We've got a customer who rents robot kits to schools and colleges, and they need a bare three-wheel omni chassis that drives any way across the floor and spins on the spot. Students bolt on their own controller and battery and write the motion code. The kits get dropped in trays, pulled by their leads and driven into table legs, then go out again next week. We expect 2,000 a year.

It has to fit a 280 x 250 mm tray, 115 mm deep, with the loose leads folded in, and weigh under 1 kg. Payload is 1.5 kg. Their battery packs are about 100 x 60 x 40 mm and should sit sheltered below the electronics. Boards come with M3 holes at all sorts of spacings. Any one wheel must carry 2 kg (20 N) and stand 1 N m when somebody jams it. I want at least 0.25 m/s in every direction with the payload, a 1 in 10 ramp, and 8 mm clear under everything but the wheels. Supply is 12 V, 18 W for all the drives when running normally, plus 5 V for logic; the student's controller does the switching. Each wheel should report its travel to 1 mm or better, and direction too. It's all indoors: hard floors, short carpet, dust and hair.

A 30 N tug on a motor lead mustn't reach its solder joints. The rental desk should be able to change a wheel in five minutes with hand keys, without opening up the chassis. We do assembly and test ourselves, and can call on the usual outside shops: castings, machining, plastics, rubber, extrusions, sheet metal, printing, electronics and finishing, plus catalogue parts.

**Design reasoning**

**What the floor asks of each drive**

1. **Load cases.** The base should weigh about 0.77 kg, so with payload each wheel carries (0.77 + 1.5) × 9.81 / 3 = 7.4 N. The harder cases are 20 N on one wheel and 1 N m on a jammed one. On the ramp, with 5% allowed for rolling drag, the push is 2.27 × 9.81 × 0.15 = 3.3 N. One wheel gives at most two thirds of that: 2.2 N × 0.024 m = 0.05 N m.

2. **Motor.** I buy a 22 mm coreless planetary gearmotor: 12 V, 6 W, 80:1, 120 rpm. I estimate 0.28 N m at 0.5 A, over five times the ramp's need. Three of them draw 18 W. With a 48 mm wheel the rim runs at 2 × π × 48 = 302 mm/s.

3. **Wheel size.** The encoder clamp reaches 12.7 mm below the axle. A 40 mm wheel would leave 7.3 mm under it, short of the 8 mm asked. A 100 mm wheel would lift the upper deck to 124.5 mm, too high for the tray. At 48 mm the clamp has 11.3 mm.

**Fitting drives, battery and boards into 115 mm**

4. **Motors below, battery between, boards on top.** Motors between the decks would take the battery's room. Hung below, their highest point is the lead tie, 43.9 mm above the floor, so the lower deck's underside sits at 45 mm. Six M3 × 50 brass standoffs give a 50 mm bay for the 40 mm pack.

5. **Flanges from the deck's own sheet.** Separate brackets would add three pieces and screws that work loose. Instead the lower deck, 2 mm 5052-H32, folds down into three flanges 44 mm wide, each with an inward lip. The flange ends 9 mm above the floor; any shorter, and the gearhead would ride on the lip's bend. With 20 N on the outer roller row, the section across the curved lead slot sees 20 × 54 mm over 35 × 2² / 6 mm³, or 46 MPa, well under yield. Further in, the mounting slots leave narrow webs, which need a load test.

6. **One slot pattern for both decks.** Drilled holes would suit only some boards. Each deck has sixteen 3.4 mm slots, eight radial and eight parallel, which pass M3 after coating. The upper deck is 1.5 mm. As an unslotted plate held at the standoffs' radius it would sag about 0.25 mm under 15 N at its centre; the slots add to that.

**A wheel that rolls smoothly both ways**

7. **Two rows of four rollers.** Each roller covers about 44° of the rim. One row would leave gaps in which the wheel drops 24 − 23 = 1 mm onto its fixed arm tips. A second row, turned 45°, closes the circle to within a degree. The contact then jumps between rows 11.6 mm apart, which costs some accuracy in turning.

8. **Split plates trap the roller pins.** Each row is a face plate and a back plate in PA6, closed on 2 × 24 mm pins by four M2 screws. Both rows use the same two plates: the backs carry pegs and holes that meet when one row is turned over. That keeps it to two plate moulds for 12,000 of each plate a year.

9. **Rollers.** A brass sleeve runs on the pin, a PA6 core is moulded round it, and a 1.5 mm TPE tyre over that. The sleeve's ends stand proud and take the thrust. A jammed wheel pushes 1 / 0.024 = 42 N along a roller; on the sleeve's 7.3 mm² end that is 5.8 MPa.

10. **Metal spindle.** Clamping through nylon would loosen as it creeps. A 6061-T6 hub and cap meet inside the wheel, and an M4 screw at 1.5 N m pulls them together with about 1,900 N, metal to metal. A straight knurl on the hub carries torque into the wheel.

**The overhung shaft**

11. **No outer bearing.** An outboard bracket would relieve the shaft, but would have to come off at each wheel change. The outer row stands 27.8 mm beyond the gearhead's nose. At 20 N the 3.97 mm shaft sees 20 × 27.8 / 6.14 = 91 MPa there, and an estimated 113 MPa at the flats. The front bush takes 20 × 34.8 / 5.5 = 127 N, or 10.5 MPa on 4 × 3 mm, at 0.025 m/s. Hence the order for an ungrooved shaft: a clip groove would be its weak point.

12. **Torque path.** Two M3 set screws bear on flats at right angles. At 1 N m each takes about 0.5 / 0.00114 = 440 N at the edge of its tip, or 27 MPa on the hub's M3 thread, where 6061-T6 shears at about 200 MPa. The two M2 motor screws take 1 / 0.016 = 62 N each; even class 4.8 shears only at about 500 N. The jam's 42 N at the rim also bends the shaft, by up to 42 × 27.8 / 6.14 = 190 MPa at the nose and 237 MPa at the flats, with the torque on top.

**Counting travel, and keeping leads on**

13. **Encoder on the fast shaft.** At the wheel, the same resolution would need a fine disc exposed to hair and dust. Behind the motor, a four-bladed vane gives 4 × 80 = 320 pulses a wheel turn on each channel, or 0.47 mm. Two reflective barriers 112.5° apart are a quarter cycle out of step and show direction.

14. **Housing and lead.** A moulded ABS housing clamps on the motor can and carries the board. A cable tie draws the red and black lead onto two ribs ahead of its solder joints. The lead rises through a curved slot and leaves by the upper deck's centre hole. On bare coated edges, tugging could wear it through and short the supply across the deck, so PA6 edging lines both openings. The slot is cut 10 mm wide, which leaves 8 mm inside the edging for a lead of 5.2 × 2.6 mm; the centre hole keeps 22 mm of its 24. A keyed four-pin socket takes 5 V, ground and both channels.

15. **A fuse for each motor.** A stalled motor draws about 1.8 A, and 12 × 1.8 = 22 W can burn a 6 W motor if student code lets it. A resettable fuse on each encoder board, in the motor's line, holds 0.5 A and trips at 1 A. One that holds 0.75 A trips only at 1.5 A, and a winding 80 °C hotter draws just 1.8 / 1.31 = 1.4 A. Warm, the fuse holds less than 0.5 A. At 0.62 N m per amp the ramp's 0.05 N m takes only 0.08 A, or 0.13 A with the idle current.

**How it is made**

- Decks: laser cut and powder coated; the lower one is bent, with its motor screw holes drilled in a jig. At 2,000 a year this avoids press tools.
- Plates, cores, tyres, housings, vanes and lead edging: moulded.
- Hubs, caps and sleeves: turned from bar.
- Encoder boards: FR4, placed and soldered.
- Bought: gearmotors, standoffs, pins, fasteners, connectors, light sensors, fuses, ties and leads.

**Assembly**

1. Put pins through the rollers, lay four in a back plate, and close it with a face plate, nuts and screws.
2. Peg two rows together, press in hub and cap, and tighten the M4 screw.
3. Solder the lead to the board, screw the board to its housing and tie the lead down.
4. Bond the vane to the rotor shaft, slide the housing on, clamp it at 0.05 N m and plug in the motor.
5. Bond the edging into the lower deck's curved slots and the upper deck's centre hole with epoxy. Fit each gearmotor from inside its flange with two screws, then fit the standoffs.
6. Slide the wheels on and tighten the set screws on the flats. Use thread locker on the metal joints and locking varnish near ABS.
7. Draw the leads up, fit the upper deck, and run each drive both ways.

For service, a wheel comes off with two set screws, reached between flange and wheel. Worn rollers mean a wheel swap, since the hub is pressed in.

**Against the brief**

The model that follows still lacks the tray pads and lead sleeves asked for below. They hold up its release.

- Tray: length and width met, 250 × 220 mm over the rollers in 280 × 250 mm. Height is 101 mm over the screw heads; whether the pads' lift and the folded leads fit in the 14 mm left is to be tested.
- Drops in the tray: missed, until drop tests have set the pads' height.
- Driven into table legs: not shown. The wheels stick out past both decks and meet the leg with up to ½ × 2.27 × 0.35² = 0.14 J, at the 0.35 m/s of the fastest direction. Work out the blow before release; if it tops the 60 N or so that bends a shaft, add a bumper.
- Mass: met by estimate, about 0.77 kg of the 1 kg allowed.
- Payload 1.5 kg: met at the wheels, 7.4 N of 20 N each. The upper deck's stress between its slots has yet to be worked out; deck sag to be tested.
- Battery bay: met, 50 mm high for 40 mm. The pack's corners reach 58 mm from the centre; the standoffs stand at 85 mm. The leads have to cross above the pack, in the 10 mm left, or 9.2 mm under the centre edging's lip.
- M3 boards: the 3.4 mm slots pass the screws, but a board fits only where all its holes fall on them. Lay the customer's hole patterns over the deck; any that miss need moved slots or an adapter plate.
- 20 N a wheel: the shaft (113 MPa, C45 yields at about 340), and the deck at its lead slot (46 MPa against 190), hold a still load by calculation. The turning shaft's fatigue at its flats must still be calculated. The webs between the deck's slots, and the gearmotor, which has no published radial rating, are to be tested.
- 1 N m jam: the screws hold by calculation; the knurl's grip in the nylon, the shaft, its bushes and the gear teeth are to be tested. Bending and torque together bring the shaft near yield, so the order must fix its heat treatment.
- Any direction, and spinning on the spot: met, with three driven axles 120° apart.
- Speed: met by calculation, against 0.25 m/s. 0.30 m/s unloaded in the slowest direction, losing about 5% even at ramp torque.
- Ramp: torque met; grip needs a friction of 2.2 / 7.4 = 0.3, to be tested on dusty floors.
- Floor clearance: 9 mm unloaded. Sag under the payload takes part of the 1 mm to spare, so to be tested.
- Short carpet, dust and hair: to be tested. The wheels' fixed arm tips clear a hard floor by only 1 mm and may drag in carpet.
- 12 V, 18 W, 5 V: met in normal running. A stalled motor draws about 1.8 A, so the controller must limit it. Student code may fail to, and then the fuse on the encoder board has to cut the motor's line. On a warm board it won't hold the full 0.5 A. That it trips before the winding overheats, and how much it still holds when warm, are to be tested.
- Travel and direction: direction met. Pulses are 0.47 mm apart, but gear play adds to that on reversing, so 1 mm is to be tested.
- 30 N lead tug and five-minute wheel change: to be tested.

Weak spots: about three times the rated wheel load would bend the shaft, so a fall onto a wheel can do it. For drops in the tray, foam pads there must carry the flanges and hold the wheels off its floor; drop tests must set how high, within the 14 mm to spare, which the folded leads share. The nylon between arm screws and roller pockets is only 0.8 mm thick. Four webs between slots in each deck are 1.6 mm wide. Only the openings on the leads' own way are edged: a lead that students draw through another one can still wear through on its coated edge and short the supply across the deck. So can a lead pulled down over the upper deck's outer edge, which is bare too. Each lead therefore needs a tough sleeve, from its tie to its loose end, before release. Hair can still wind round the roller pins.

design.py (build123d, millimetres) builds the pieces and their assembly, and ends with product, the parts list, where each made piece names the folder of its shop programs. Its other words: bodies: what moves as one, the first standing still; joins: how the copies of a body hold; joints: a tree, each at 0 in the pose drawn; couples: gears, screws, belts and cables; rolls: how it runs on the floor; cables: drawn only; order: each copy with the way it comes from, and how far; show: about six seconds of the product at work; along: threaded on before the wire is fixed; carries: the load of its use; yearly: how many are made in a year; spec: the ratings, loads, sizes and flows of such a product; drives: what moves each axis; tools: tool points with their payload. Part 1 of 2:

FILE: design.py
"""Three-wheel omni chassis: two slotted decks, three encoder gearmotors, three 48 mm double-row omni wheels."""

import math

from build123d import *


# ---- Frame
STATIONS = {"rear": 90, "left": 210, "right": 330}  # direction of each axle from +x
LOWER_T, UPPER_T = 2, 1.5
LOWER_TOP = 47
FLANGE_R, FLANGE_W, LIP = 97, 44, 10.5
FLANGE_DEEP = 38
BEND_R = 2  # one thickness, the least that 5052 bears
DECK_R = FLANGE_R - LOWER_T - BEND_R  # centre to the hexagon's short edges
DECK_CORNER, LIP_CORNER = 5, 3
CENTRE_HOLE = 24
SLOT_W, SLOT_TURN = 3.4, 30  # passes M3 screws after coating; the pattern's first mirror line lies on the left motor
RAY_FROM, RAY_TO, RAY_ANGLES = 20, 60, (0, 45, 90, 135, 180, 225, 270, 315)
SHORT_SLOT, SHORT_PLACES = 30, ((45, 20), (20, 50))  # middles, mirrored into all four quarters
CURVED_W, CURVED_AT, CURVED_R, CURVED_ARC = 10, 75, 30, 44
# Edging where the leads pass leaves them 8 of the curved slot and 22 of the centre hole
EDGING_T, EDGING_LIP, EDGING_LIP_T, EDGING_PLAY, EDGING_PROUD, EDGING_ROUND = 0.85, 1.5, 0.8, 0.3, 0.2, 0.3
POST_R, POST_GAP, POST_HOLE = 83.5, 33, 3.4
POST_L, POST_AF, POST_THREAD = 50, 5, 8
UPPER_Z = LOWER_TOP + POST_L

# ---- Wheel. A row is drawn with its split on z = 0, its show face toward +z and an arm on +x
WHEEL_D, WHEEL_W, WHEEL_AT = 48, 25.1, 121
WHEEL_POSE = {"rear": 45, "left": 87, "right": 25}
SHAFT_POSE = {"rear": 0, "left": 0, "right": 240}
AXLE_Z = WHEEL_D / 2
ROLLERS, ROLLER_D, ROLLER_L, ROLLER_EDGE, TYRE_T = 4, 13, 18.6, 0.4, 1.5
ROLLER_AT = (WHEEL_D - ROLLER_D) / 2
STAGGER = 180 / ROLLERS
SLEEVE_D, SLEEVE_BORE, SLEEVE_L, SLEEVE_EDGE = 4, 2.1, 19.4, 0.15
SLEEVE_KNURL = (-8, -3)  # a band that anchors the sleeve in the core
PIN_D, PIN_L, PIN_PLAY = 2, 24, 0.6  # the seat takes the longest pin that ISO 2338 allows
BACK_H = 5.8
FACE_H = WHEEL_W / 2 - BACK_H
ARM_R, ARM_ROUND, ARM_ROOT_H, ARM_BACK_H, ARM_BACK_FROM = 23, 5.8, 6.35, 3.65, 14.2
BACK_BOSS_R, FACE_BOSS_R, BOSS_SLOPE = 10, 9.8, 0.3
POCKET_W, POCKET_GAP, POCKET_CORNER, POCKET_EDGE = 19.8, 0.7, 2, 0.4
BORE, RECESS_D, RECESS_H = 12, 13.7, 1.5
RECESS_PLAY = 0.2  # the moulded recess takes the turned collar and cap
KEY_W, KEY_H = 1.5, 0.55
ARM_SCREW_AT = 18
ARM_HOLE, HEAD_HOLE, HEAD_SEAT, NUT_AF, NUT_SEAT = 2.4, 4.2, 4.3, 4.15, 1.6
PEG_AT, PEG_D, PEG_H, PEG_PLAY = 8.1, 1.6, 1.1, 0.2
# Hollows core out the arm roots. Their floors follow each plate's outside and leave a wall of 1.9, their sides about 1.5
CORED_AT, CORED_W, CORED_CORNER = (8.6, 11.8), 5.6, 1
FACE_CORED, BACK_CORED = (4.3, 4.3), (3.6, 2)  # depths at the two radii of CORED_AT
DRAFT = 0.5  # least draft; twice that where there is room
SLOPE = math.tan(math.radians(2 * DRAFT))

# ---- Hub and cap, along z from the motor's side
HUB_L, COLLAR_L, HUB_BORE, HUB_THREAD_L, HUB_EDGE, HUB_LEAD = 23, 8.5, 4, 8, 0.3, 0.5
SET_SCREW_AT, SET_SCREW_D, SET_SCREW_L, SET_SCREW_ANGLES = 3.5, 3, 4, (90, 180)
# The spigots of hub and cap are tight in the wheel, and a straight knurl that stands 0.3 over the hub's carries the torque
HUB_PRESS, KNURL_FROM, KNURL_TO, SHOULDER_R = 0.06, 11, 22, 0.2
# The cap seats on the hub's end, so that its screw clamps metal to metal and the two make one spindle under both rows
CAP_L = WHEEL_W - RECESS_H - (HUB_L - COLLAR_L)
CAP_SINK_D, CAP_SINK_H = 7.2, 3
CAP_HOLE = 4.2  # passes the M4 screw

# ---- Gearmotor. z runs out along the axle from the gearhead's face, y points up
MOTOR_D = 22
MOTOR_AT = FLANGE_R - LOWER_T
NOSE_D, NOSE_L, NOSE_HOLE = 10, 4, 10.5
MOUNT_PCD, MOUNT_THREAD, MOUNT_DEEP, MOUNT_HOLE = 16, 2, 4, 2.4
SHAFT_D, SHAFT_L, SHAFT_PLAY = 4, 19, 0.03
SHAFT_FLAT, SHAFT_FLAT_L, SHAFT_RUN_OUT = 1.5, 11.5, 1  # the flats run out in a radius, inside the hub
# The clip grips the plain shaft, without a groove: 20 N on the outer row bend the shaft there by 90 MPa, a third of what C45 bears for good
CLIP_AT, CLIP_D, CLIP_T, CLIP_GAP = 4.2, 7, 0.8, 1
FRONT_END, FRONT_SPIGOT_END, RING_END, ADAPTER_END, CAN_SEAM, CAN_END, MOTOR_END = -2.5, -4.5, -17.8, -20, -21.7, -49, -51
SPIGOT_D, SCALLOP_D, SCALLOP_DEEP, SCALLOP_L = 19, 10, 1.2, 1.6  # recesses in the front's rim, one before each rib
RING_D, RIBS, RIB_D, RIB_BLEND = 21, 4, 4, 1  # the ring's ribs
NOTCHES, NOTCH_W, NOTCH_L, NOTCH_DEEP = 3, 3.5, 1, 1.5  # in the adapter
SEAM, STAKES, STAKE_W, CAN_FRONT_T, CAN_PILOT_L = 0.3, 4, 0.8, 2.7, 1.5
# 20 N on the outer row put 10.5 MPa on the front bush, at 0.025 m/s; sintered bronze bears six times that product
BUSH_D, BUSH_L = 6, 3
MODULE, BACKLASH, RING_TEETH, PLANETS = 0.25, 0.05, 72, 3
SUN_TEETH = {"output": 24, "middle": 24, "input": 18}  # 4 x 4 x 5 = 80 to 1
CARRIER_D, CARRIER_T, GEAR_W, GEAR_GAP, PLANET_PIN, SUN_SPIGOT = 17.3, 1.4, 2.8, 0.1, 2, 1
STAGE_L = CARRIER_T + GEAR_W + 2 * GEAR_GAP
STAGE_TOP = {stage: FRONT_SPIGOT_END - GEAR_GAP - k * STAGE_L for k, stage in enumerate(SUN_TEETH)}
PLANET_TEETH = {stage: (RING_TEETH - sun) // 2 for stage, sun in SUN_TEETH.items()}
PLANET_AT = {stage: MODULE * (sun + PLANET_TEETH[stage]) / 2 for stage, sun in SUN_TEETH.items()}
STAGE_RATIO = {stage: 1 + RING_TEETH / sun for stage, sun in SUN_TEETH.items()}
CAN_BORE, BRUSH_CAP_SEAT = 17, 19  # the can's wall returns the magnet's flux, and is bored out for the brush cap
STEM_D, ROTOR_BUSH_D, ROTOR_BUSH_L, ROTOR_SHAFT, ROTOR_END = 5, 3.5, 2, 1.5, -56.5
ROTOR_FLAT, ROTOR_FLAT_L = 0.45, 4.5
MAGNET_D, MAGNET_FROM, MAGNET_TO = 12, -24, -43  # two poles, grade N35H
WINDING_D, WINDING_BORE, WINDING_DISC, COMMUTATOR_D, COMMUTATOR_END = 16.4, 12.6, 1.5, 3, -48.5
BRUSH_CAP_D = 21.7  # under the can's size, so that the encoder's clamp bears on the can alone
BRUSH_Z, BRUSH_W, BRUSH_T, TERMINAL_X, TERMINAL_L = -47.2, 1.6, 0.3, 8, 2

# ---- Encoder, in the gearmotor's coordinates
HOUSING_D, HOUSING_FRONT, HOUSING_END = 25.4, -43, -60
HOUSING_BORE = MOTOR_D  # the slit band springs over the can, and grips it before the ears meet
GUARD_BORE, GUARD_END, GUARD_TOP, GUARD_CHEEK = 22.2, -64, -8, 7
EAR_X, EAR_Z, EAR_D, EAR_H, EAR_HOLE, SLIT = 14.3, -46.5, 6, 6, 2.7, 1
WINDOW_X, WINDOW_FLOOR, WINDOW_FROM, WINDOW_TO = 9.8, -4, -50, -55
WINDOW_DRAFT = 3  # the mould's halves shut on each other along the window's sides
LUG_IN, LUG_TOP = 9.5, 12
STOP_W, STOP_H, STOP_ANGLES = 1.4, 1.3, (125, 235, 305)
LOCATOR_W, LOCATOR_L, LOCATOR_ANGLE, LOCATOR_PLAY = 2, 1.7, 270, 0.2  # a rib keys the housing in the brush cap's notch
BOARD_SCREWS, BOARD_HOLE, BOARD_BOSS_D = ((7.4, 4.9), (-7.4, 4.9)), 2.2, 5
BOARD_BOSS_FROM = -55  # the screws' heads stay behind the motor's terminals
BOARD_T, BOARD_R, BOARD_TOP, BOARD_CORNER = 1.6, 10.9, 17.5, 2
BOARD_Z = HOUSING_END - BOARD_T
VANES, VANE_D, VANE_T, VANE_HUB_D, VANE_HUB_L = 4, 12, 1, 4, 4.5
VANE_PLAY = 0.1  # room for the epoxy that keeps the vane on its shaft
VANE_Z = ROTOR_END - VANE_T  # the shaft's end bottoms in the vane's blind hole, which sets the 1 mm gap to the barriers
BARRIER_AT, BARRIER_SIZE = 4.4, (3.4, 2.7, 1.5)
BARRIER_ANGLES = [270 + side * 1.25 * 180 / VANES for side in (-1, 1)]  # a quarter cycle apart
BARRIERS = [(BARRIER_AT * math.cos(math.radians(a)), BARRIER_AT * math.sin(math.radians(a))) for a in BARRIER_ANGLES]
PH_END, PH_DEEP, PH_HIGH, PH_WALL, PH_FLOOR, PH_MATED = 1.95, 4.5, 6, 0.5, 1.5, 8  # JST PH sockets and plug
PH_PITCH, PH_PIN, PH_PIN_Y, PH_PIN_L, PH_GRIP = 2, 0.5, -0.55, 3.8, 0.04
ENCODER_SOCKET_AT, MOTOR_SOCKET_AT = (0, 8.5), (7, 14.2)  # four pins and two
FUSE_AT, FUSE_SIZE = (-7.2, 13.9), (4.5, 3.2, 0.6)  # beside the red lead's pad
LEAD_D, WIRE_D, TIP_D, TIP_L = 2.6, 0.9, 0.8, 6
LEAD_PADS, LEAD_PAD_HOLE = {"red": (-1.8, 15.3), "black": (1.8, 15.3)}, 1.15
LEAD_Y, LEAD_W = LEAD_PADS["black"][1], 2 * LEAD_PADS["black"][0] + LEAD_D
# A tie through two slots in the housing draws the lead onto two ribs, which bite its insulation and spare the solder
SADDLE_L, SADDLE_W, SADDLE_RIB, LEAD_BITE, TIE_SLOT, TIE_SLOT_FROM = 7, 7, 1.2, 0.3, (2, 3.5), 9.5
TIE_W, TIE_T, TIE_HEAD, TIE_Z = 2.5, 1, (5, 3.6, 4.7), HOUSING_END + SADDLE_L / 2

UP = (Align.CENTER, Align.CENTER, Align.MIN)
DOWN = (Align.CENTER, Align.CENTER, Align.MAX)


def polar(radius, angle):
    return radius * math.cos(math.radians(angle)), radius * math.sin(math.radians(angle))


def rod(d, z0, z1, mode=Mode.ADD):
    """A cylinder on the z axis between two heights, added to or cut from the part being built."""
    return add(Solid.make_cylinder(d / 2, abs(z1 - z0), Plane.XY.offset(min(z0, z1))), mode=mode)


# ---------------------------------------------------------------- Decks

def curved_slot(width, mode=Mode.ADD):
    """The lead's slot on a deck's +x side, added to or cut from the sketch being built."""
    arc = Edge.make_circle(CURVED_R, Plane((CURVED_AT - CURVED_R, 0, 0)), -CURVED_ARC / 2, CURVED_ARC / 2)
    return SlotArc(arc, width, mode=mode)


def deck_sketch(corner=0):
    """The hexagon with all its openings, alike in both decks."""
    with BuildSketch() as deck:
        Polygon(*[Vector(DECK_R, side * FLANGE_W / 2).rotate(Axis.Z, a) for a in STATIONS.values() for side in (-1, 1)], align=None)
        if corner:
            fillet(deck.vertices(), corner)
        Circle(CENTRE_HOLE / 2, mode=Mode.SUBTRACT)
        with Locations([Rot(Z=SLOT_TURN + a) * Pos((RAY_FROM + RAY_TO) / 2, 0) for a in RAY_ANGLES]):
            SlotCenterToCenter(RAY_TO - RAY_FROM, SLOT_W, mode=Mode.SUBTRACT)
        for x, y in SHORT_PLACES:
            with Locations(Rot(Z=SLOT_TURN)), GridLocations(2 * x, 2 * y, 2, 2):
                SlotCenterToCenter(SHORT_SLOT, SLOT_W, mode=Mode.SUBTRACT)
        with Locations([Rot(Z=a) for a in STATIONS.values()]):
            curved_slot(CURVED_W, Mode.SUBTRACT)
            with Locations((POST_R, -POST_GAP / 2), (POST_R, POST_GAP / 2)):
                Circle(POST_HOLE / 2, mode=Mode.SUBTRACT)
    return deck.sketch


def make_upper_deck():
    with BuildPart() as deck:
        extrude(deck_sketch(DECK_CORNER), UPPER_T)
    return deck.part


def motor_flange():
    """One flange with its lip, on the +x edge of a deck whose underside is z = 0."""
    bottom, axle = LOWER_T - FLANGE_DEEP, AXLE_Z - LOWER_TOP + LOWER_T
    with BuildPart() as flange:
        with BuildSketch(Plane.XZ) as section:
            Polygon((DECK_R, LOWER_T), (DECK_R, 0), (MOTOR_AT, 0), (MOTOR_AT, bottom + LOWER_T), (FLANGE_R - LIP, bottom + LOWER_T),
                    (FLANGE_R - LIP, bottom), (FLANGE_R, bottom), (FLANGE_R, LOWER_T), align=None)
            fillet(section.vertices().filter_by_position(Axis.X, MOTOR_AT, MOTOR_AT), BEND_R)
            fillet(section.vertices().group_by(Axis.X)[-1], BEND_R + LOWER_T)
        extrude(amount=FLANGE_W / 2, both=True)
        fillet(flange.edges().filter_by(Axis.Z).group_by(Axis.X)[0], LIP_CORNER)
        with BuildSketch(Plane.YZ.offset(MOTOR_AT)), Locations((0, axle)):
            Circle(NOSE_HOLE / 2)
            with PolarLocations(MOUNT_PCD / 2, 4):
                Circle(MOUNT_HOLE / 2)
        extrude(amount=LOWER_T, mode=Mode.SUBTRACT)
    return flange.part


def make_lower_deck():
    flange = motor_flange()
    with BuildPart() as deck:
        extrude(deck_sketch(), LOWER_T)
        with Locations([Rot(Z=a) for a in STATIONS.values()]):
            add(flange)
    return deck.part


def edging(opening, width, deck_t):
    """Lines an opening in a deck of that thickness. Its lip stands on z = 0, the wall goes down through the deck."""
    outside, deep = width - EDGING_PLAY, deck_t + EDGING_PROUD
    with BuildPart() as ring:
        with BuildSketch():
            opening(width + 2 * EDGING_LIP)
        extrude(amount=EDGING_LIP_T)
        with BuildSketch():
            opening(outside)
        extrude(amount=-deep)
        with BuildSketch(Plane.XY.offset(-deep)):
            opening(outside - 2 * EDGING_T)
        extrude(amount=deep + EDGING_LIP_T, mode=Mode.SUBTRACT)
        fillet(ring.edges().group_by(Axis.Z)[0] + ring.edges().group_by(Axis.Z)[-1], EDGING_ROUND)  # spares the leads
    return ring.part


def make_slot_edging():
    return edging(curved_slot, CURVED_W, LOWER_T)


def make_centre_edging():
    return edging(lambda d: Circle(d / 2), CENTRE_HOLE, UPPER_T)


# ---------------------------------------------------------------- Wheel

def roller_pocket(height):
    """The room for the roller on +x, drafted away from the split to that height."""
    floor = WHEEL_D / 2 + POCKET_GAP  # follows the roller's barrel
    with BuildPart() as pocket:
        for z in (0, height):
            grow = abs(z) * math.tan(math.radians(DRAFT))
            with BuildSketch(Plane.XY.offset(z)) as outline:
                with Locations((2 * ROLLER_AT, 0)):
                    Circle(floor + grow)
                Rectangle(2 * floor, POCKET_W + 2 * grow, mode=Mode.INTERSECT)
                fillet(outline.vertices().group_by(Axis.X)[0], POCKET_CORNER + grow)
        loft()
    return pocket.part


def arm_hollow(side):
    """The cored room in the root of the arm on +x."""
    inner, outer = FACE_CORED if side > 0 else BACK_CORED
    floor = Plane((CORED_AT[0], 0, side * inner), z_dir=(inner - outer, 0, side * (CORED_AT[1] - CORED_AT[0])))
    with BuildPart() as hollow:
        with BuildSketch():
            Polygon((CORED_AT[0], -CORED_W / 2), (CORED_AT[1], 0), (CORED_AT[0], CORED_W / 2), align=None)
            offset(amount=CORED_CORNER)
        extrude(amount=side * BACK_H, taper=2 * DRAFT)
        split(bisect_by=floor, keep=Keep.BOTTOM)
        fillet(hollow.faces().filter_by(floor).sort_by(Axis(floor.origin, floor.z_dir))[-1].edges(), CORED_CORNER / 2)
    return hollow.part


def plate_outside(plate):
    """A wheel plate's turned faces, and the flat of its arms' backs."""
    turned = (GeomType.TORUS, GeomType.REVOLUTION, GeomType.CONE)
    return plate.faces().filter_by(lambda face: face.geom_type in turned or math.isclose(face.center().Z, -ARM_BACK_H))


def plate_blank(side):
    """What both plates of a row share. side: 1 for the face plate, -1 for the back plate."""
    height = side * (FACE_H if side > 0 else BACK_H)
    pocket, hollow = roller_pocket(height), arm_hollow(side)
    with BuildPart() as plate:
        with BuildSketch(Plane.XZ):
            with BuildLine():
                if side > 0:
                    crown = Vector(ARM_R - ARM_ROUND, 0) + Vector(*polar(ARM_ROUND, 85))
                    RadiusArc((ARM_R, 0), crown, -ARM_ROUND)
                    Polyline(crown, (FACE_BOSS_R, ARM_ROOT_H), (FACE_BOSS_R - BOSS_SLOPE, height), (BORE / 2, height), (BORE / 2, 0), (ARM_R, 0))
                else:
                    heel = (ARM_R - ARM_ROUND + math.sqrt(ARM_ROUND**2 - ARM_BACK_H**2), -ARM_BACK_H)
                    RadiusArc((ARM_R, 0), heel, ARM_ROUND)
                    Line(heel, (ARM_BACK_FROM, -ARM_BACK_H))
                    TangentArc((ARM_BACK_FROM, -ARM_BACK_H), (BACK_BOSS_R, height), tangent=(-1, 0))
                    Polyline((BACK_BOSS_R, height), (BORE / 2, height), (BORE / 2, 0), (ARM_R, 0))
            make_face()
        revolve(axis=Axis.Z)
        with PolarLocations(0, ROLLERS, STAGGER):
            add(pocket, mode=Mode.SUBTRACT)
        rims = [edge for edge in plate.edges(Select.NEW) if edge in plate_outside(plate).edges()]
        fillet(rims, POCKET_EDGE)  # blends round the pockets
        with PolarLocations(ROLLER_AT, ROLLERS, STAGGER):
            Cylinder(PIN_D / 2, PIN_L + PIN_PLAY, rotation=(90, 0, 0), mode=Mode.SUBTRACT)  # half seats of the roller pins
        with PolarLocations(ARM_SCREW_AT, ROLLERS):
            Cylinder(ARM_HOLE / 2, 2 * FACE_H, mode=Mode.SUBTRACT)
        with Locations(Rot(Z=STAGGER / 2) * Pos(BORE / 2, 0)):
            Box(2 * KEY_H, KEY_W, 2 * FACE_H, mode=Mode.SUBTRACT)  # key groove, on the line about which the second row is turned over
        with PolarLocations(0, ROLLERS):
            add(hollow, mode=Mode.SUBTRACT)
    return plate.part


def make_face_plate():
    blank = plate_blank(1)
    with BuildPart() as plate:
        add(blank)
        rod(RECESS_D + RECESS_PLAY, FACE_H - RECESS_H, FACE_H, Mode.SUBTRACT)
        with BuildSketch(Plane.XY.offset(HEAD_SEAT)), PolarLocations(ARM_SCREW_AT, ROLLERS):
            Circle(HEAD_HOLE / 2)
        extrude(amount=FACE_H, mode=Mode.SUBTRACT)
        mouth = plate.edges().filter_by(GeomType.CIRCLE).filter_by_position(Axis.Z, FACE_H, FACE_H).sort_by(SortBy.RADIUS)[0]
        chamfer(mouth, HUB_EDGE)
        ledge = plate.edges().filter_by(GeomType.CIRCLE).filter_by_position(Axis.Z, FACE_H - RECESS_H, FACE_H - RECESS_H)
        chamfer(ledge.group_by(SortBy.RADIUS)[0], HUB_EDGE)  # leads the knurl in, and clears the radius at the collar and the cap's flange
    return plate.part


def make_back_plate():
    blank = plate_blank(-1)
    with BuildPart() as plate:
        add(blank)
        with BuildSketch(Plane.XY.offset(-NUT_SEAT)), PolarLocations(ARM_SCREW_AT, ROLLERS):
            RegularPolygon(NUT_AF / 2, 6, major_radius=False, rotation=30)  # flats toward the rollers, for a wall there
        extrude(amount=-BACK_H, mode=Mode.SUBTRACT)
        with Locations((0, 0, -BACK_H)):
            with PolarLocations(PEG_AT, ROLLERS):
                Cylinder(PEG_D / 2, PEG_H, align=DOWN)
            with PolarLocations(PEG_AT, ROLLERS, STAGGER):
                Cylinder((PEG_D + PEG_PLAY) / 2, PEG_H + 1.5 * PEG_PLAY, align=UP, mode=Mode.SUBTRACT)  # takes the other row's pegs
        chamfer(plate.edges().group_by(Axis.Z)[0], HUB_EDGE)
    return plate.part


def barrel(under, edge=0):
    """A roller's solid body, that far under the wheel's rolling circle."""
    end = math.sqrt((WHEEL_D / 2 - under) ** 2 - (ROLLER_L / 2) ** 2) - ROLLER_AT
    with BuildPart() as body:
        with BuildSketch(Plane.XZ) as half:
            with BuildLine():
                ThreePointArc((end, -ROLLER_L / 2), (ROLLER_D / 2 - under, 0), (end, ROLLER_L / 2))
                Polyline((end, ROLLER_L / 2), (0, ROLLER_L / 2), (0, -ROLLER_L / 2), (end, -ROLLER_L / 2))
            make_face()
            if edge:
                fillet(half.vertices().group_by(Axis.X)[-1], edge)
        revolve(axis=Axis.Z)
    return body.part


def make_roller_tyre():
    outside, core = barrel(0, ROLLER_EDGE), barrel(TYRE_T)
    with BuildPart() as tyre:
        add(outside)
        add(core, mode=Mode.SUBTRACT)
    return tyre.part


def make_roller_core():
    outside = barrel(TYRE_T)
    with BuildPart() as core:
        add(outside)
        Cylinder(SLEEVE_D / 2, ROLLER_L, mode=Mode.SUBTRACT)
    return core.part


def make_roller_sleeve():
    with BuildPart() as sleeve:
        Cylinder(SLEEVE_D / 2, SLEEVE_L)  # its ends stand proud of the roller and take the thrust
        chamfer(sleeve.edges().filter_by(GeomType.CIRCLE), SLEEVE_EDGE)  # leads them into the moulds' pockets
        Cylinder(SLEEVE_BORE / 2, SLEEVE_L, mode=Mode.SUBTRACT)
    return sleeve.part


def make_hub():
    with BuildPart() as hub:
        rod(RECESS_D, 0, COLLAR_L)
        chamfer(hub.edges().group_by(Axis.Z)[0], HUB_EDGE)
        rod(BORE + HUB_PRESS, COLLAR_L, HUB_L)
        chamfer(hub.edges().group_by(Axis.Z)[-1], HUB_LEAD)
        rod(HUB_BORE, 0, HUB_L, Mode.SUBTRACT)  # reamed for the 4 mm shaft; M4 in its outer end
        chamfer(hub.edges().filter_by(GeomType.CIRCLE).group_by(SortBy.RADIUS)[0], HUB_EDGE)
        fillet(hub.edges().filter_by_position(Axis.Z, COLLAR_L, COLLAR_L).sort_by(SortBy.LENGTH)[0], SHOULDER_R)
        with Locations([Rot(Z=a) * Pos(0, 0, SET_SCREW_AT) * Rot(Y=90) for a in SET_SCREW_ANGLES]):
            Cylinder(SET_SCREW_D / 2, RECESS_D, align=UP, mode=Mode.SUBTRACT)
    return hub.part


def make_hub_cap():
    """Its show face lies on z = 0, the spigot points down."""
    with BuildPart() as cap:
        rod(RECESS_D, -RECESS_H, 0)
        chamfer(cap.edges().group_by(Axis.Z)[-1], HUB_EDGE)
        rod(BORE + HUB_PRESS, -CAP_L, -RECESS_H)
        chamfer(cap.edges().group_by(Axis.Z)[0], HUB_LEAD)
        fillet(cap.edges().filter_by_position(Axis.Z, -RECESS_H, -RECESS_H).sort_by(SortBy.LENGTH)[0], SHOULDER_R)
        CounterBoreHole(CAP_HOLE / 2, CAP_SINK_D / 2, CAP_SINK_H)
    return cap.part


# ---------------------------------------------------------------- Encoder

def housing_body():
    """The encoder housing's outside, before bore, slit and holes. It parts on y = 0."""
    with BuildPart() as body:
        rod(HOUSING_D, HOUSING_END, HOUSING_FRONT)
        with BuildSketch(Plane.XY.offset(HOUSING_END)):
            Circle(HOUSING_D / 2)
            with Locations((0, GUARD_TOP)):
                Rectangle(HOUSING_D, HOUSING_D, align=Align.MIN, mode=Mode.SUBTRACT)
            Rectangle(HOUSING_D, HOUSING_D, align=(Align.CENTER, Align.MIN), mode=Mode.SUBTRACT)
            Circle(GUARD_BORE / 2, mode=Mode.SUBTRACT)
            Polygon((-HOUSING_D / 2, 0), (-GUARD_BORE / 2, 0), (-GUARD_BORE / 2, GUARD_CHEEK), (-HOUSING_D / 2 + GUARD_CHEEK * SLOPE, GUARD_CHEEK), align=None)
        extrude(amount=GUARD_END - HOUSING_END)  # a guard under the board and up one side
        with BuildSketch(Plane.XZ), Locations((EAR_X - EAR_D / 2, EAR_Z)):
            SlotCenterToCenter(EAR_D, EAR_D)
        extrude(amount=EAR_H, both=True, taper=2 * DRAFT)
        with BuildSketch(Plane.XZ), Locations((-HOUSING_D / 2, WINDOW_TO)):
            Rectangle(HOUSING_D / 2 - LUG_IN, WINDOW_FROM - WINDOW_TO, align=Align.MIN)
        extrude(amount=-LUG_TOP, taper=2 * DRAFT)
        with BuildSketch(Plane.XZ.offset(-HOUSING_BORE / 2)), Locations((0, TIE_Z)), GridLocations(1, SADDLE_L - SADDLE_RIB, 1, 2):
            Rectangle(SADDLE_W, SADDLE_RIB)
        extrude(amount=HOUSING_BORE / 2 - (LEAD_Y - LEAD_D / 2 + LEAD_BITE), taper=2 * DRAFT)  # two ribs make the lead's saddle
        with BuildSketch(Plane.XZ.offset(-TIE_SLOT_FROM)), Locations((0, TIE_Z)), GridLocations(LEAD_W + TIE_SLOT[0], 1, 2, 1):
            Rectangle(*TIE_SLOT)
        extrude(amount=TIE_SLOT_FROM - LEAD_Y, taper=-2 * DRAFT, mode=Mode.SUBTRACT)
    return body.part


def housing_window():
    """The way out for the motor's wires."""
    with BuildPart() as window:
        with BuildSketch(Plane.XZ.offset(-WINDOW_FLOOR)), Locations((WINDOW_X, WINDOW_TO)):
            Rectangle(EAR_D, WINDOW_FROM - WINDOW_TO, align=Align.MIN)
        extrude(amount=WINDOW_FLOOR - HOUSING_D / 2, taper=-WINDOW_DRAFT)
    return window.part


def housing_locator():
    """The key, on +x. Its nose enters the brush cap's notch, so the housing goes home only with its window over the terminals."""
    with BuildPart() as key:
        with BuildSketch(Plane.XY.offset(HOUSING_END)), Locations((HOUSING_BORE / 2, 0)):
            Rectangle(2 * STOP_H, LOCATOR_W)
        extrude(amount=MOTOR_END + LOCATOR_L - HOUSING_END, taper=DRAFT)
        chamfer(key.edges().group_by(Axis.Z)[-1], HUB_EDGE)
    return key.part


def housing_room():
    """Bore and slit, less the stops and the key for the motor and the bosses for the board."""
    locator = housing_locator()
    with BuildPart() as room:
        with BuildSketch(Plane.XY.offset(MOTOR_END)):
            Circle(HOUSING_BORE / 2)
        extrude(amount=HOUSING_END - MOTOR_END, taper=DRAFT)
        rod(HOUSING_BORE, MOTOR_END, HOUSING_FRONT)  # the seat that grips the can
        with Locations((0, 0, HOUSING_FRONT)):
            Cone(HOUSING_BORE / 2, HOUSING_BORE / 2 + HUB_LEAD, HUB_LEAD, align=DOWN)
            Box(EAR_X + EAR_D, SLIT, HOUSING_FRONT - WINDOW_FROM, align=(Align.MIN, Align.CENTER, Align.MAX))
        with BuildSketch(Plane.XY.offset(HOUSING_END)), Locations([Rot(Z=a) * Pos(HOUSING_BORE / 2, 0) for a in STOP_ANGLES]):
            Rectangle(2 * STOP_H, STOP_W)
        extrude(amount=MOTOR_END - HOUSING_END, taper=DRAFT, mode=Mode.SUBTRACT)
        add(locator, rotation=(0, 0, LOCATOR_ANGLE), mode=Mode.SUBTRACT)
        with BuildSketch(Plane.XY.offset(HOUSING_END)), Locations(*BOARD_SCREWS):
            Circle(BOARD_BOSS_D / 2)
            Circle(BOARD_HOLE / 2, mode=Mode.SUBTRACT)
        extrude(amount=BOARD_BOSS_FROM - HOUSING_END, taper=DRAFT, mode=Mode.SUBTRACT)
    return room.part


def make_encoder_housing():
    body, room, window = housing_body(), housing_room(), housing_window()
    with BuildPart() as housing:
        add(body)
        add([room, window], mode=Mode.SUBTRACT)
        with BuildSketch(Plane.XZ), Locations((EAR_X, EAR_Z)):
            Circle(EAR_HOLE / 2)
        extrude(amount=EAR_H, both=True, taper=-2 * DRAFT, mode=Mode.SUBTRACT)
    return housing.part


def make_encoder_vane():
    with BuildPart() as vane:
        with BuildSketch():
            with PolarLocations(0, VANES):
                Polygon((0, 0), polar(VANE_D, -90 / VANES), polar(VANE_D, 90 / VANES), align=None)
            Circle(VANE_D / 2, mode=Mode.INTERSECT)
        extrude(amount=VANE_T)
        Cone(VANE_HUB_D / 2, VANE_HUB_D / 2 - VANE_HUB_L * SLOPE, VANE_HUB_L, align=UP)
        with BuildSketch(Plane.XY.offset(VANE_T)):
            Circle((ROTOR_SHAFT + VANE_PLAY) / 2)
            with Locations((ROTOR_FLAT + VANE_PLAY / 2, 0)):
                Rectangle(ROTOR_SHAFT, ROTOR_SHAFT, align=(Align.MIN, Align.CENTER), mode=Mode.SUBTRACT)  # keys it to the shaft
        extrude(amount=VANE_HUB_L, mode=Mode.SUBTRACT)
        with Locations((0, 0, VANE_HUB_L)):
            Cone(ROTOR_FLAT, ROTOR_SHAFT / 2 + HUB_EDGE, ROTOR_SHAFT / 2 + HUB_EDGE - ROTOR_FLAT, align=DOWN, mode=Mode.SUBTRACT)
    return vane.part


def make_encoder_board():
    """The barriers stand on top, toward the motor; the sockets hang underneath."""
    with BuildPart() as board:
        with BuildSketch() as outline:
            Circle(BOARD_R)
            Rectangle(2 * BOARD_R, BOARD_TOP, align=(Align.CENTER, Align.MIN))
            fillet(outline.vertices().group_by(Axis.Y)[-1], BOARD_CORNER)
            for places, d in ((BOARD_SCREWS, BOARD_HOLE), (LEAD_PADS.values(), LEAD_PAD_HOLE)):
                with Locations(*places):
                    Circle(d / 2, mode=Mode.SUBTRACT)
        extrude(amount=BOARD_T)
    return board.part


def make_light_barrier():
    with BuildPart() as barrier:
        Box(*BARRIER_SIZE, align=UP)
        with Locations((0, 0, BARRIER_SIZE[2])), GridLocations(1.6, 1, 2, 1):
            Box(1.1, 1.8, 0.2, mode=Mode.SUBTRACT)
    return barrier.part


def ph_size(pins):
    """Width over a JST PH socket, and of the slot that keys its plug."""
    return (pins - 1) * PH_PITCH + 2 * PH_END, (pins - 1.5) * PH_PITCH


def ph_socket(pins):
    # Its legs go on through the board and are soldered there
    wide, key = ph_size(pins)
    with BuildPart() as socket:
        Box(wide, PH_DEEP, PH_HIGH, align=UP)
        with Locations((0, 0, PH_FLOOR)):
            Box(wide - 2 * PH_WALL, PH_DEEP - 2 * PH_WALL, PH_HIGH, align=UP, mode=Mode.SUBTRACT)
            with Locations((0, PH_DEEP / 2)):
                Box(key, 4 * PH_WALL, PH_HIGH, align=UP, mode=Mode.SUBTRACT)
            with Locations((0, PH_PIN_Y)), GridLocations(PH_PITCH, 1, pins, 1):
                Box(PH_PIN, PH_PIN, PH_PIN_L, align=UP)
    return socket.part


def make_encoder_socket():
    return ph_socket(4)


def make_motor_socket():
    return ph_socket(2)


def make_motor_fuse():
    """Resettable fuse, size 1812."""
    with BuildPart() as fuse:
        Box(*FUSE_SIZE, align=UP)
    return fuse.part


def make_motor_plug():
    """JST PHR-2, in its socket's coordinates."""
    wide, key = ph_size(2)
    with BuildPart() as plug:
        with Locations((0, 0, PH_FLOOR)):
            Box(wide - 2 * PH_WALL, PH_DEEP - 2 * PH_WALL, PH_MATED - PH_FLOOR, align=UP)
            chamfer(plug.edges().group_by(Axis.Z)[0], HUB_EDGE)
            with Locations((0, PH_DEEP / 2 - PH_WALL)):
                Box(0.8 * key, 2 * PH_WALL, PH_MATED - PH_FLOOR, align=UP)
            with Locations((0, PH_PIN_Y)), GridLocations(PH_PITCH, 1, 2, 1):
                Box(PH_PIN - PH_GRIP, PH_PIN - PH_GRIP, PH_PIN_L, align=UP, mode=Mode.SUBTRACT)  # the contacts grip the pins
        with Locations((0, 0, PH_MATED)):
            Box(wide, PH_DEEP, 2 * PH_WALL, align=DOWN)  # a rim for the fingers
            with Locations((0, PH_PIN_Y)), GridLocations(PH_PITCH, 1, 2, 1):
                Cylinder(WIRE_D / 2 + 0.2, 2 * PH_WALL, align=DOWN, mode=Mode.SUBTRACT)
    return plug.part


def make_lead_tie():
    """Cable tie, drawn tight round the saddle and the lead, its tail cut flush."""
    bore = HOUSING_BORE / 2 - (MOTOR_END - TIE_Z + TIE_W / 2) * math.tan(math.radians(DRAFT))
    bottom, top = math.sqrt(bore**2 - (LEAD_W / 2) ** 2), LEAD_Y + LEAD_D / 2 - LEAD_BITE
    with BuildPart() as tie:
        with Locations((-(LEAD_W + TIE_T) / 2, top + TIE_HEAD[1] / 2)):
            Box(*TIE_HEAD)
        fillet(tie.edges().filter_by(Axis.Y), TIE_T)
        with BuildSketch(), Locations((0, (top + bottom) / 2)):
            RectangleRounded(LEAD_W + 2 * TIE_T, top - bottom + 2 * TIE_T, TIE_T)
            Rectangle(LEAD_W, top - bottom, mode=Mode.SUBTRACT)
        extrude(amount=TIE_W / 2, both=True)
    return tie.part


# ---------------------------------------------------------------- Bought gearmotor

def gear_outline(teeth, phase=0, ring=False):
    """Teeth all round, one of them at phase. For a ring: the room inside it."""
    # Each involute flank is two straight steps
    pitch, pressure = MODULE * teeth / 2, math.radians(20)
    base = pitch * math.cos(pressure)
    root, tip, thin = (pitch - 0.8 * MODULE, pitch + 1.25 * MODULE, -BACKLASH) if ring else (pitch - 1.25 * MODULE, pitch + MODULE, BACKLASH)
    involute = lambda angle: math.tan(angle) - angle
    half = lambda r: math.degrees((math.pi * MODULE / 2 - thin) / (2 * pitch) + involute(pressure) - involute(math.acos(min(base / r, 1))))
    flanks = [(r, -half(r)) for r in (root, pitch, tip)] + [(r, half(r)) for r in (tip, pitch, root)]
    return Face(Wire.make_polygon([polar(r, phase + 360 * k / teeth + a) for k in range(teeth) for r, a in flanks]))


def sun_outline(stage):
    return gear_outline(SUN_TEETH[stage], 0 if PLANET_TEETH[stage] % 2 else 180 / SUN_TEETH[stage])


def gears_bottom(stage):
    return STAGE_TOP[stage] - CARRIER_T - GEAR_GAP - GEAR_W


def make_gearhead_front():
    with BuildPart() as front:
        rod(MOTOR_D, FRONT_END, 0)
        with PolarLocations((MOTOR_D + SCALLOP_D) / 2 - SCALLOP_DEEP, RIBS, 45):
            Cylinder(SCALLOP_D / 2, SCALLOP_L, align=DOWN, mode=Mode.SUBTRACT)
        rod(SPIGOT_D, FRONT_SPIGOT_END, FRONT_END)
        rod(NOSE_D, 0, NOSE_L)
        chamfer(front.edges().group_by(Axis.Z)[-1], HUB_LEAD)
        rod(BUSH_D, FRONT_SPIGOT_END, NOSE_L, Mode.SUBTRACT)
        with PolarLocations(MOUNT_PCD / 2, 4):
            Cylinder(MOUNT_THREAD / 2, MOUNT_DEEP, align=DOWN, mode=Mode.SUBTRACT)
    return front.part


def make_gearhead_ring():
    with BuildPart() as ring:
        with BuildSketch(Plane.XY.offset(RING_END)) as section:
            Circle(RING_D / 2)
            with PolarLocations((MOTOR_D - RIB_D) / 2, RIBS, 45):
                Circle(RIB_D / 2)  # ribs run from end to end
            fillet([v for v in section.vertices() if math.isclose(math.hypot(v.X, v.Y), RING_D / 2) and abs(v.Y) > 1], RIB_BLEND)
        extrude(amount=FRONT_END - RING_END)
        rod(SPIGOT_D, FRONT_SPIGOT_END, FRONT_END, Mode.SUBTRACT)
        extrude(gear_outline(RING_TEETH, ring=True), RING_END, mode=Mode.SUBTRACT)
    return ring.part


def make_gearhead_adapter():
    with BuildPart() as adapter:
        rod(MOTOR_D, ADAPTER_END, RING_END)
        with Locations((0, 0, ADAPTER_END)), PolarLocations(MOTOR_D / 2, NOTCHES, 90):
            Box(2 * NOTCH_DEEP, NOTCH_W, NOTCH_L, align=UP, mode=Mode.SUBTRACT)
        rod(BUSH_D, ADAPTER_END, RING_END, Mode.SUBTRACT)
    return adapter.part


def make_output_bush():
    with BuildPart() as bush:
        rod(BUSH_D, 0, BUSH_L)
        rod(SHAFT_D, 0, BUSH_L, Mode.SUBTRACT)
    return bush.part


def carrier(stage):
    """A stage's plate with its planet pins, and the seat in which the next sun's spigot runs."""
    under = STAGE_TOP[stage] - CARRIER_T
    with BuildPart() as plate:
        rod(CARRIER_D, under, STAGE_TOP[stage])
        with Locations((0, 0, under)), PolarLocations(PLANET_AT[stage], PLANETS):
            Cylinder((PLANET_PIN - SHAFT_PLAY) / 2, GEAR_GAP + GEAR_W, align=DOWN)
        rod(ROTOR_SHAFT, under, under + SUN_SPIGOT, Mode.SUBTRACT)
    return plate.part


def sun(stage):
    """A stage's sun gear with its spigot."""
    bottom = gears_bottom(stage)
    with BuildPart() as gear:
        extrude(Pos(0, 0, bottom - GEAR_GAP) * sun_outline(stage), GEAR_GAP + GEAR_W)
        rod(ROTOR_SHAFT - SHAFT_PLAY, bottom, bottom + GEAR_W + SUN_SPIGOT)
    return gear.part


def make_output_shaft():
    plate = carrier("output")
    with BuildPart() as cutter:
        Box(SHAFT_D, SHAFT_D, SHAFT_FLAT_L, align=(Align.MIN, Align.CENTER, Align.MAX))
        fillet(cutter.edges().filter_by(Axis.Y).group_by(Axis.Z)[0], SHAFT_RUN_OUT)
    with BuildPart() as shaft:
        add(plate)
        rod(SHAFT_D - SHAFT_PLAY, STAGE_TOP["output"], SHAFT_L)
        chamfer(shaft.edges().group_by(Axis.Z)[-1], HUB_EDGE)
        with Locations([Rot(Z=a) * Pos(SHAFT_FLAT, 0, SHAFT_L) for a in SET_SCREW_ANGLES]):
            add(cutter.part, mode=Mode.SUBTRACT)
    return shaft.part


def make_shaft_clip():
    """Grip ring, sprung onto the shaft."""
    with BuildPart() as clip:
        rod(CLIP_D, 0, CLIP_T)
        rod(SHAFT_D - SHAFT_PLAY, 0, CLIP_T, Mode.SUBTRACT)
        Box(CLIP_D, CLIP_GAP, CLIP_T, align=(Align.MIN, Align.CENTER, Align.MIN), mode=Mode.SUBTRACT)
    return clip.part


def make_middle_carrier():
    parts = [carrier("middle"), sun("output")]
    with BuildPart() as both:
        add(parts)
    return both.part


def make_input_carrier():
    parts = [carrier("input"), sun("middle")]
    with BuildPart() as both:
        add(parts)
    return both.part


def planet(stage):
    with BuildPart() as gear:
        extrude(gear_outline(PLANET_TEETH[stage]), GEAR_W)
        rod(PLANET_PIN, 0, GEAR_W, Mode.SUBTRACT)
    return gear.part


def make_planet():
    return planet("output")


def make_input_planet():
    return planet("input")


def make_motor_can():
    with BuildPart() as can:
        rod(MOTOR_D, CAN_END, ADAPTER_END)
        chamfer(can.edges().group_by(Axis.Z)[-1], SEAM)
        with BuildSketch(Plane.XY.offset(CAN_SEAM)):
            Circle(MOTOR_D)
            Circle(MOTOR_D / 2 - SEAM, mode=Mode.SUBTRACT)
        extrude(amount=SEAM, mode=Mode.SUBTRACT)  # seam of the front plate
        with Locations((0, 0, CAN_SEAM)), PolarLocations(MOTOR_D / 2, STAKES):
            Box(3 * SEAM, STAKE_W, ADAPTER_END - CAN_SEAM, align=UP, mode=Mode.SUBTRACT)  # where it is staked
        rod(CAN_BORE, CAN_END, ADAPTER_END - CAN_FRONT_T, Mode.SUBTRACT)
        rod(BRUSH_CAP_SEAT, CAN_END, BRUSH_Z + BRUSH_W, Mode.SUBTRACT)
        rod(STEM_D, MAGNET_TO, ADAPTER_END)  # carries the magnet and the bushes
        rod(BUSH_D, ADAPTER_END, ADAPTER_END + CAN_PILOT_L)  # pilot in the adapter
        rod(ROTOR_BUSH_D, MAGNET_TO, RING_END, Mode.SUBTRACT)
    return can.part


def make_motor_magnet():
    with BuildPart() as magnet:
        rod(MAGNET_D, MAGNET_TO, MAGNET_FROM)
        rod(STEM_D, MAGNET_TO, MAGNET_FROM, Mode.SUBTRACT)
    return magnet.part


def make_rotor_bush():
    with BuildPart() as bush:
        rod(ROTOR_BUSH_D, 0, ROTOR_BUSH_L)
        rod(ROTOR_SHAFT + SHAFT_PLAY, 0, ROTOR_BUSH_L, Mode.SUBTRACT)
    return bush.part


def make_rotor_shaft():
    pinion = sun("input")
    with BuildPart() as shaft:
        add(pinion)
        rod(ROTOR_SHAFT, ROTOR_END, gears_bottom("input"))
        with Locations((ROTOR_FLAT, 0, ROTOR_END)):
            Box(ROTOR_SHAFT, ROTOR_SHAFT, ROTOR_FLAT_L, align=(Align.MIN, Align.CENTER, Align.MIN), mode=Mode.SUBTRACT)  # keys the vane
    return shaft.part


def make_rotor_winding():
    """The self-supporting copper cup with its commutator."""
    floor = MAGNET_TO - 2 * GEAR_GAP
    with BuildPart() as winding:
        rod(WINDING_D, floor - WINDING_DISC, MAGNET_FROM)
        rod(WINDING_BORE, floor, MAGNET_FROM, Mode.SUBTRACT)
        rod(COMMUTATOR_D, COMMUTATOR_END, floor)
        rod(ROTOR_SHAFT, COMMUTATOR_END, floor, Mode.SUBTRACT)
    return winding.part


def brush(side):
    """A leaf that lies on the commutator, with its terminal through the cap."""
    with BuildPart() as leaf:
        with BuildSketch(Plane.XZ.offset(-side * (COMMUTATOR_D + BRUSH_T) / 2)):
            with Locations((TERMINAL_X + BRUSH_W / 2, BRUSH_Z + BRUSH_W / 2)):
                Rectangle(TERMINAL_X + 2 * BRUSH_W, BRUSH_W, align=Align.MAX)
                Rectangle(BRUSH_W, BRUSH_Z + BRUSH_W / 2 - MOTOR_END + TERMINAL_L, align=Align.MAX)
        extrude(amount=BRUSH_T / 2, both=True)
    return leaf.part


def make_brush():
    return brush(1)


def make_brush_cap():
    leaves = [brush(1), brush(-1)]
    with BuildPart() as cap:
        rod(BRUSH_CAP_D, MOTOR_END, CAN_END)
        rod(BRUSH_CAP_SEAT, CAN_END, BRUSH_Z + BRUSH_W)
        rod(2 * TERMINAL_X - BRUSH_W, CAN_END, BRUSH_Z + BRUSH_W, Mode.SUBTRACT)
        rod(ROTOR_SHAFT + 0.5, MOTOR_END, CAN_END, Mode.SUBTRACT)
        with Locations(Rot(Z=LOCATOR_ANGLE) * Pos(HOUSING_BORE / 2, 0, MOTOR_END)):
            Box(2 * STOP_H + LOCATOR_PLAY, LOCATOR_W, CAN_END - MOTOR_END, align=UP, mode=Mode.SUBTRACT)  # locating notch
        add(leaves, mode=Mode.SUBTRACT)
    return cap.part


# ---------------------------------------------------------------- Standard parts

def pan_screw(d, length, head_d, head_h):
    """ISO 7045."""
    with BuildPart() as screw:
        rod(head_d, 0, head_h)
        fillet(screw.edges().group_by(Axis.Z)[-1], 0.6 * head_h)
        rod(d, -length, 0)
        chamfer(screw.edges().group_by(Axis.Z)[0], 0.12 * d)
        with BuildSketch(Plane.XY.offset(head_h)), PolarLocations(0, 2, angular_range=180):
            Rectangle(d, 0.22 * d)
        extrude(amount=-0.55 * head_h, mode=Mode.SUBTRACT)
    return screw.part


def make_deck_screw():
    return pan_screw(3, 6, 5.6, 2.4)


def make_motor_screw():
    return pan_screw(2, 5, 4, 1.6)


def make_arm_screw():
    return pan_screw(2, 8, 4, 1.6)


def make_board_screw():
    return pan_screw(2, 10, 4, 1.6)


def make_clamp_screw():
    return pan_screw(2.5, 16, 5, 2.1)


def make_hub_screw():
    """ISO 4762 M4 x 12."""
    with BuildPart() as screw:
        rod(7, 0, 4)
        rod(4, -12, 0)
        chamfer(screw.edges().group_by(Axis.Z)[0] + screw.edges().group_by(Axis.Z)[-1], 0.4)
        with BuildSketch(Plane.XY.offset(4)):
            RegularPolygon(1.5, 6, major_radius=False)
        extrude(amount=-2.2, mode=Mode.SUBTRACT)
    return screw.part


def make_set_screw():
    """ISO 4026."""
    with BuildPart() as screw:
        rod(SET_SCREW_D, -SET_SCREW_L, 0)
        chamfer(screw.edges().group_by(Axis.Z)[0], 0.36)
        with BuildSketch():
            RegularPolygon(0.75, 6, major_radius=False)
        extrude(amount=-1.5, mode=Mode.SUBTRACT)
    return screw.part


def hexagon_bar(across, length):
    with BuildPart() as bar:
        rod(1.18 * across, 0, length)
        chamfer(bar.edges().filter_by(GeomType.CIRCLE), 0.08 * across)
        with BuildSketch():
            RegularPolygon(across / 2, 6, major_radius=False)
        extrude(amount=length, mode=Mode.INTERSECT)
    return bar.part


def make_nut():
    """ISO 4032 M2."""
    blank = hexagon_bar(4, 1.6)
    with BuildPart() as nut:
        add(blank)
        Hole(1)
    return nut.part


def make_standoff():
    blank = hexagon_bar(POST_AF, POST_L)
    with BuildPart() as standoff:
        add(blank)
        rod(3, 0, POST_THREAD, Mode.SUBTRACT)
        rod(3, POST_L - POST_THREAD, POST_L, Mode.SUBTRACT)
    return standoff.part


def make_clamp_nut():
    """Round brass nut M2.5."""
    # Its two bands are knurled
    with BuildPart() as nut:
        rod(5.5, 0, 1.1)
        rod(4.6, 1.1, 1.9)
        rod(5.5, 1.9, 3)
        Hole(1.25)
    return nut.part


def make_roller_pin():
    """ISO 2338."""
    with BuildPart() as pin:
        rod(PIN_D, 0, PIN_L)
        chamfer(pin.edges().filter_by(GeomType.CIRCLE), 0.2)
    return pin.part

# ---------------------------------------------------------------- Places

FLIP = Rot(X=180)
DRIVES = [Rot(Z=a) * Plane((MOTOR_AT, 0, AXLE_Z), x_dir=(0, 1, 0), z_dir=(1, 0, 0)).location for a in STATIONS.values()]
POSTS = [Rot(Z=a) * Pos(POST_R, side * POST_GAP / 2, 0) for a in STATIONS.values() for side in (-1, 1)]
SHAFTS = [drive * Rot(Z=pose) for drive, pose in zip(DRIVES, SHAFT_POSE.values())]
WHEEL_Z = WHEEL_AT - MOTOR_AT
HUB_Z = WHEEL_Z - WHEEL_W / 2 + RECESS_H - COLLAR_L
CAP_Z = WHEEL_Z + WHEEL_W / 2
TURN_OVER = Rot(Z=STAGGER / 2) * FLIP * Rot(Z=-STAGGER / 2)
ROWS = [drive * Pos(0, 0, WHEEL_Z) * Rot(Z=pose) * turn * Pos(0, 0, BACK_H) for drive, pose in zip(DRIVES, WHEEL_POSE.values()) for turn in (TURN_OVER, Location())]
ROLLER_PLACES = [row * Rot(Z=STAGGER + 360 * k / ROLLERS) * Pos(ROLLER_AT, 0, 0) * Rot(X=90) for row in ROWS for k in range(ROLLERS)]
ARM_PLACES = [row * Rot(Z=360 * k / ROLLERS) * Pos(ARM_SCREW_AT, 0, 0) for row in ROWS for k in range(ROLLERS)]
PLANET_PLACES = {stage: [[drive * Rot(Z=360 * k / PLANETS) * Pos(PLANET_AT[stage], 0, gears_bottom(stage)) for k in range(PLANETS)] for drive in DRIVES] for stage in SUN_TEETH}

if __name__ == "__main__":
    standoff, deck_screw, motor_screw, nut = make_standoff(), make_deck_screw(), make_motor_screw(), make_nut()
    front, ring, adapter, output_bush = make_gearhead_front(), make_gearhead_ring(), make_gearhead_adapter(), make_output_bush()
    output_shaft, clip, middle_carrier, input_carrier = make_output_shaft(), make_shaft_clip(), make_middle_carrier(), make_input_carrier()
    planet_gear, input_planet = make_planet(), make_input_planet()
    can, magnet, rotor_bush, rotor_shaft, winding = make_motor_can(), make_motor_magnet(), make_rotor_bush(), make_rotor_shaft(), make_rotor_winding()
    brush_leaf, brush_cap = make_brush(), make_brush_cap()
    housing, vane, board, barrier, socket = make_encoder_housing(), make_encoder_vane(), make_encoder_board(), make_light_barrier(), make_encoder_socket()
    motor_socket, motor_plug, lead_tie = make_motor_socket(), make_motor_plug(), make_lead_tie()
    motor_fuse, slot_edging = make_motor_fuse(), make_slot_edging()
    board_screw, clamp_screw, clamp_nut = make_board_screw(), make_clamp_screw(), make_clamp_nut()
    hub, cap, hub_screw, set_screw = make_hub(), make_hub_cap(), make_hub_screw(), make_set_screw()
    face_plate, back_plate, arm_screw = make_face_plate(), make_back_plate(), make_arm_screw()
    tyre, core, sleeve, pin = make_roller_tyre(), make_roller_core(), make_roller_sleeve(), make_roller_pin()
    assembly = Compound(children=[
        Pos(0, 0, LOWER_TOP - LOWER_T) * make_lower_deck(),  # Lower deck-1
        Pos(0, 0, UPPER_Z) * make_upper_deck(),  # Upper deck-1
        *[Rot(Z=a) * Pos(0, 0, LOWER_TOP) * slot_edging for a in STATIONS.values()],  # Slot edging
        Pos(0, 0, UPPER_Z) * FLIP * make_centre_edging(),  # Centre edging-1
        *[post * Pos(0, 0, LOWER_TOP) * standoff for post in POSTS],  # Standoff
        *[post * Pos(0, 0, LOWER_TOP - LOWER_T) * FLIP * deck_screw for post in POSTS],  # Deck screw
        *[post * Pos(0, 0, UPPER_Z + UPPER_T) * deck_screw for post in POSTS],  # Deck screw
        *[drive * Pos(side * MOUNT_PCD / 2, 0, LOWER_T) * motor_screw for drive in DRIVES for side in (-1, 1)],  # Motor screw
        *[drive * front for drive in DRIVES],  # Gearhead front
        *[drive * ring for drive in DRIVES],  # Gearhead ring
        *[drive * adapter for drive in DRIVES],  # Gearhead adapter
        *[drive * Pos(0, 0, z) * output_bush for drive in DRIVES for z in (NOSE_L - BUSH_L, FRONT_SPIGOT_END)],  # Output bush
        *[shaft * output_shaft for shaft in SHAFTS],  # Output shaft
        *[drive * Pos(0, 0, CLIP_AT) * clip for drive in DRIVES],  # Shaft clip
        *[drive * middle_carrier for drive in DRIVES],  # Middle carrier
        *[drive * input_carrier for drive in DRIVES],  # Input carrier
        *[place * planet_gear for pair in zip(PLANET_PLACES["output"], PLANET_PLACES["middle"]) for places in pair for place in places],  # Planet
        *[place * input_planet for places in PLANET_PLACES["input"] for place in places],  # Input planet
        *[drive * can for drive in DRIVES],  # Motor can
        *[drive * magnet for drive in DRIVES],  # Motor magnet
        *[drive * Pos(0, 0, z) * rotor_bush for drive in DRIVES for z in (ADAPTER_END + CAN_PILOT_L - ROTOR_BUSH_L, MAGNET_TO)],  # Rotor bush
        *[drive * rotor_shaft for drive in DRIVES],  # Rotor shaft
        *[drive * winding for drive in DRIVES],  # Rotor winding
        *[drive * brush_cap for drive in DRIVES],  # Brush cap
        *[drive * Pos(0, y, 0) * brush_leaf for drive in DRIVES for y in (0, -COMMUTATOR_D - BRUSH_T)],  # Brush
        *[drive * housing for drive in DRIVES],  # Encoder housing
        *[drive * Pos(0, 0, VANE_Z) * vane for drive in DRIVES],  # Encoder vane
        *[drive * Pos(0, 0, BOARD_Z) * board for drive in DRIVES],  # Encoder board
        *[drive * Pos(x, y, HOUSING_END) * barrier for drive in DRIVES for x, y in BARRIERS],  # Light barrier
        *[drive * Pos(*ENCODER_SOCKET_AT, BOARD_Z) * FLIP * socket for drive in DRIVES],  # Encoder socket
        *[drive * Pos(*MOTOR_SOCKET_AT, BOARD_Z) * FLIP * motor_socket for drive in DRIVES],  # Motor socket
        *[drive * Pos(*MOTOR_SOCKET_AT, BOARD_Z) * FLIP * motor_plug for drive in DRIVES],  # Motor plug
        *[drive * Pos(*FUSE_AT, BOARD_Z) * FLIP * motor_fuse for drive in DRIVES],  # Motor fuse
        *[drive * Pos(0, 0, TIE_Z) * lead_tie for drive in DRIVES],  # Lead tie
        *[drive * Pos(x, y, BOARD_BOSS_FROM) * board_screw for drive in DRIVES for x, y in BOARD_SCREWS],  # Board screw
        *[drive * Pos(x, y, BOARD_Z) * FLIP * nut for drive in DRIVES for x, y in BOARD_SCREWS],  # Board nut
        *[drive * Pos(EAR_X, -EAR_H, EAR_Z) * Rot(X=90) * clamp_screw for drive in DRIVES],  # Clamp screw
        *[drive * Pos(EAR_X, EAR_H, EAR_Z) * Rot(X=-90) * clamp_nut for drive in DRIVES],  # Clamp nut
        *[shaft * Pos(0, 0, HUB_Z) * hub for shaft in SHAFTS],  # Hub
        *[shaft * Rot(Z=a) * Pos(SHAFT_FLAT + SET_SCREW_L, 0, HUB_Z + SET_SCREW_AT) * Rot(Y=90) * set_screw for shaft in SHAFTS for a in SET_SCREW_ANGLES],  # Set screw
        *[drive * Pos(0, 0, CAP_Z) * cap for drive in DRIVES],  # Hub cap
        *[drive * Pos(0, 0, CAP_Z - CAP_SINK_H) * hub_screw for drive in DRIVES],  # Hub screw
        *[row * face_plate for row in ROWS],  # Face plate
        *[row * back_plate for row in ROWS],  # Back plate
        *[arm * Pos(0, 0, HEAD_SEAT) * arm_screw for arm in ARM_PLACES],  # Arm screw
        *[arm * Pos(0, 0, -NUT_SEAT) * Rot(Z=30) * FLIP * nut for arm in ARM_PLACES],  # Arm nut
        *[place * tyre for place in ROLLER_PLACES],  # Roller tyre
        *[place * core for place in ROLLER_PLACES],  # Roller core
        *[place * sleeve for place in ROLLER_PLACES],  # Roller sleeve
        *[place * Pos(0, 0, -PIN_L / 2) * pin for place in ROLLER_PLACES],  # Roller pin
    ])


# ---------------------------------------------------------------- Product

def point(place, *at):
    return [round(v, 4) for v in (place * Pos(*at)).position]


def way(place, *along):
    return [round(v, 6) for v in (place * Pos(*along)).position - place.position]


def copies(piece, group, each=1):
    """The names of a piece's copies in one drive, row or roller, counted from 0."""
    return [f"{piece}-{group * each + k + 1}" for k in range(each)]


def one(piece, group):
    return copies(piece, group)[0]


def hinge(name, on, place):
    return {"name": name, "type": "hinge", "on": on, "moves": name, "at": point(place, 0, 0, 0), "axis": way(place, 0, 0, 1)}


def put(names, place, along, travel):
    return {"put": names, "from": way(place, *along), "travel": travel}


def tapped(d, pitch, start, end):
    return {"male": False, "d": d, "pitch": pitch, "from": list(start), "to": list(end)}


def cable(d, finish, points, first=None, last=None):
    """A smooth run through points that stand still on the frame."""
    points = [Vector(p) for p in points]
    legs = [(b - a).normalized() for a, b in zip(points, points[1:])]
    ways = [Vector(first or legs[0]), *((a + b).normalized() for a, b in zip(legs, legs[1:])), Vector(last or legs[-1])]
    return {"d": d, "finish": finish, "through": [["frame", [round(v, 2) for v in p], [round(v, 3) for v in w]] for p, w in zip(points, ways)]}
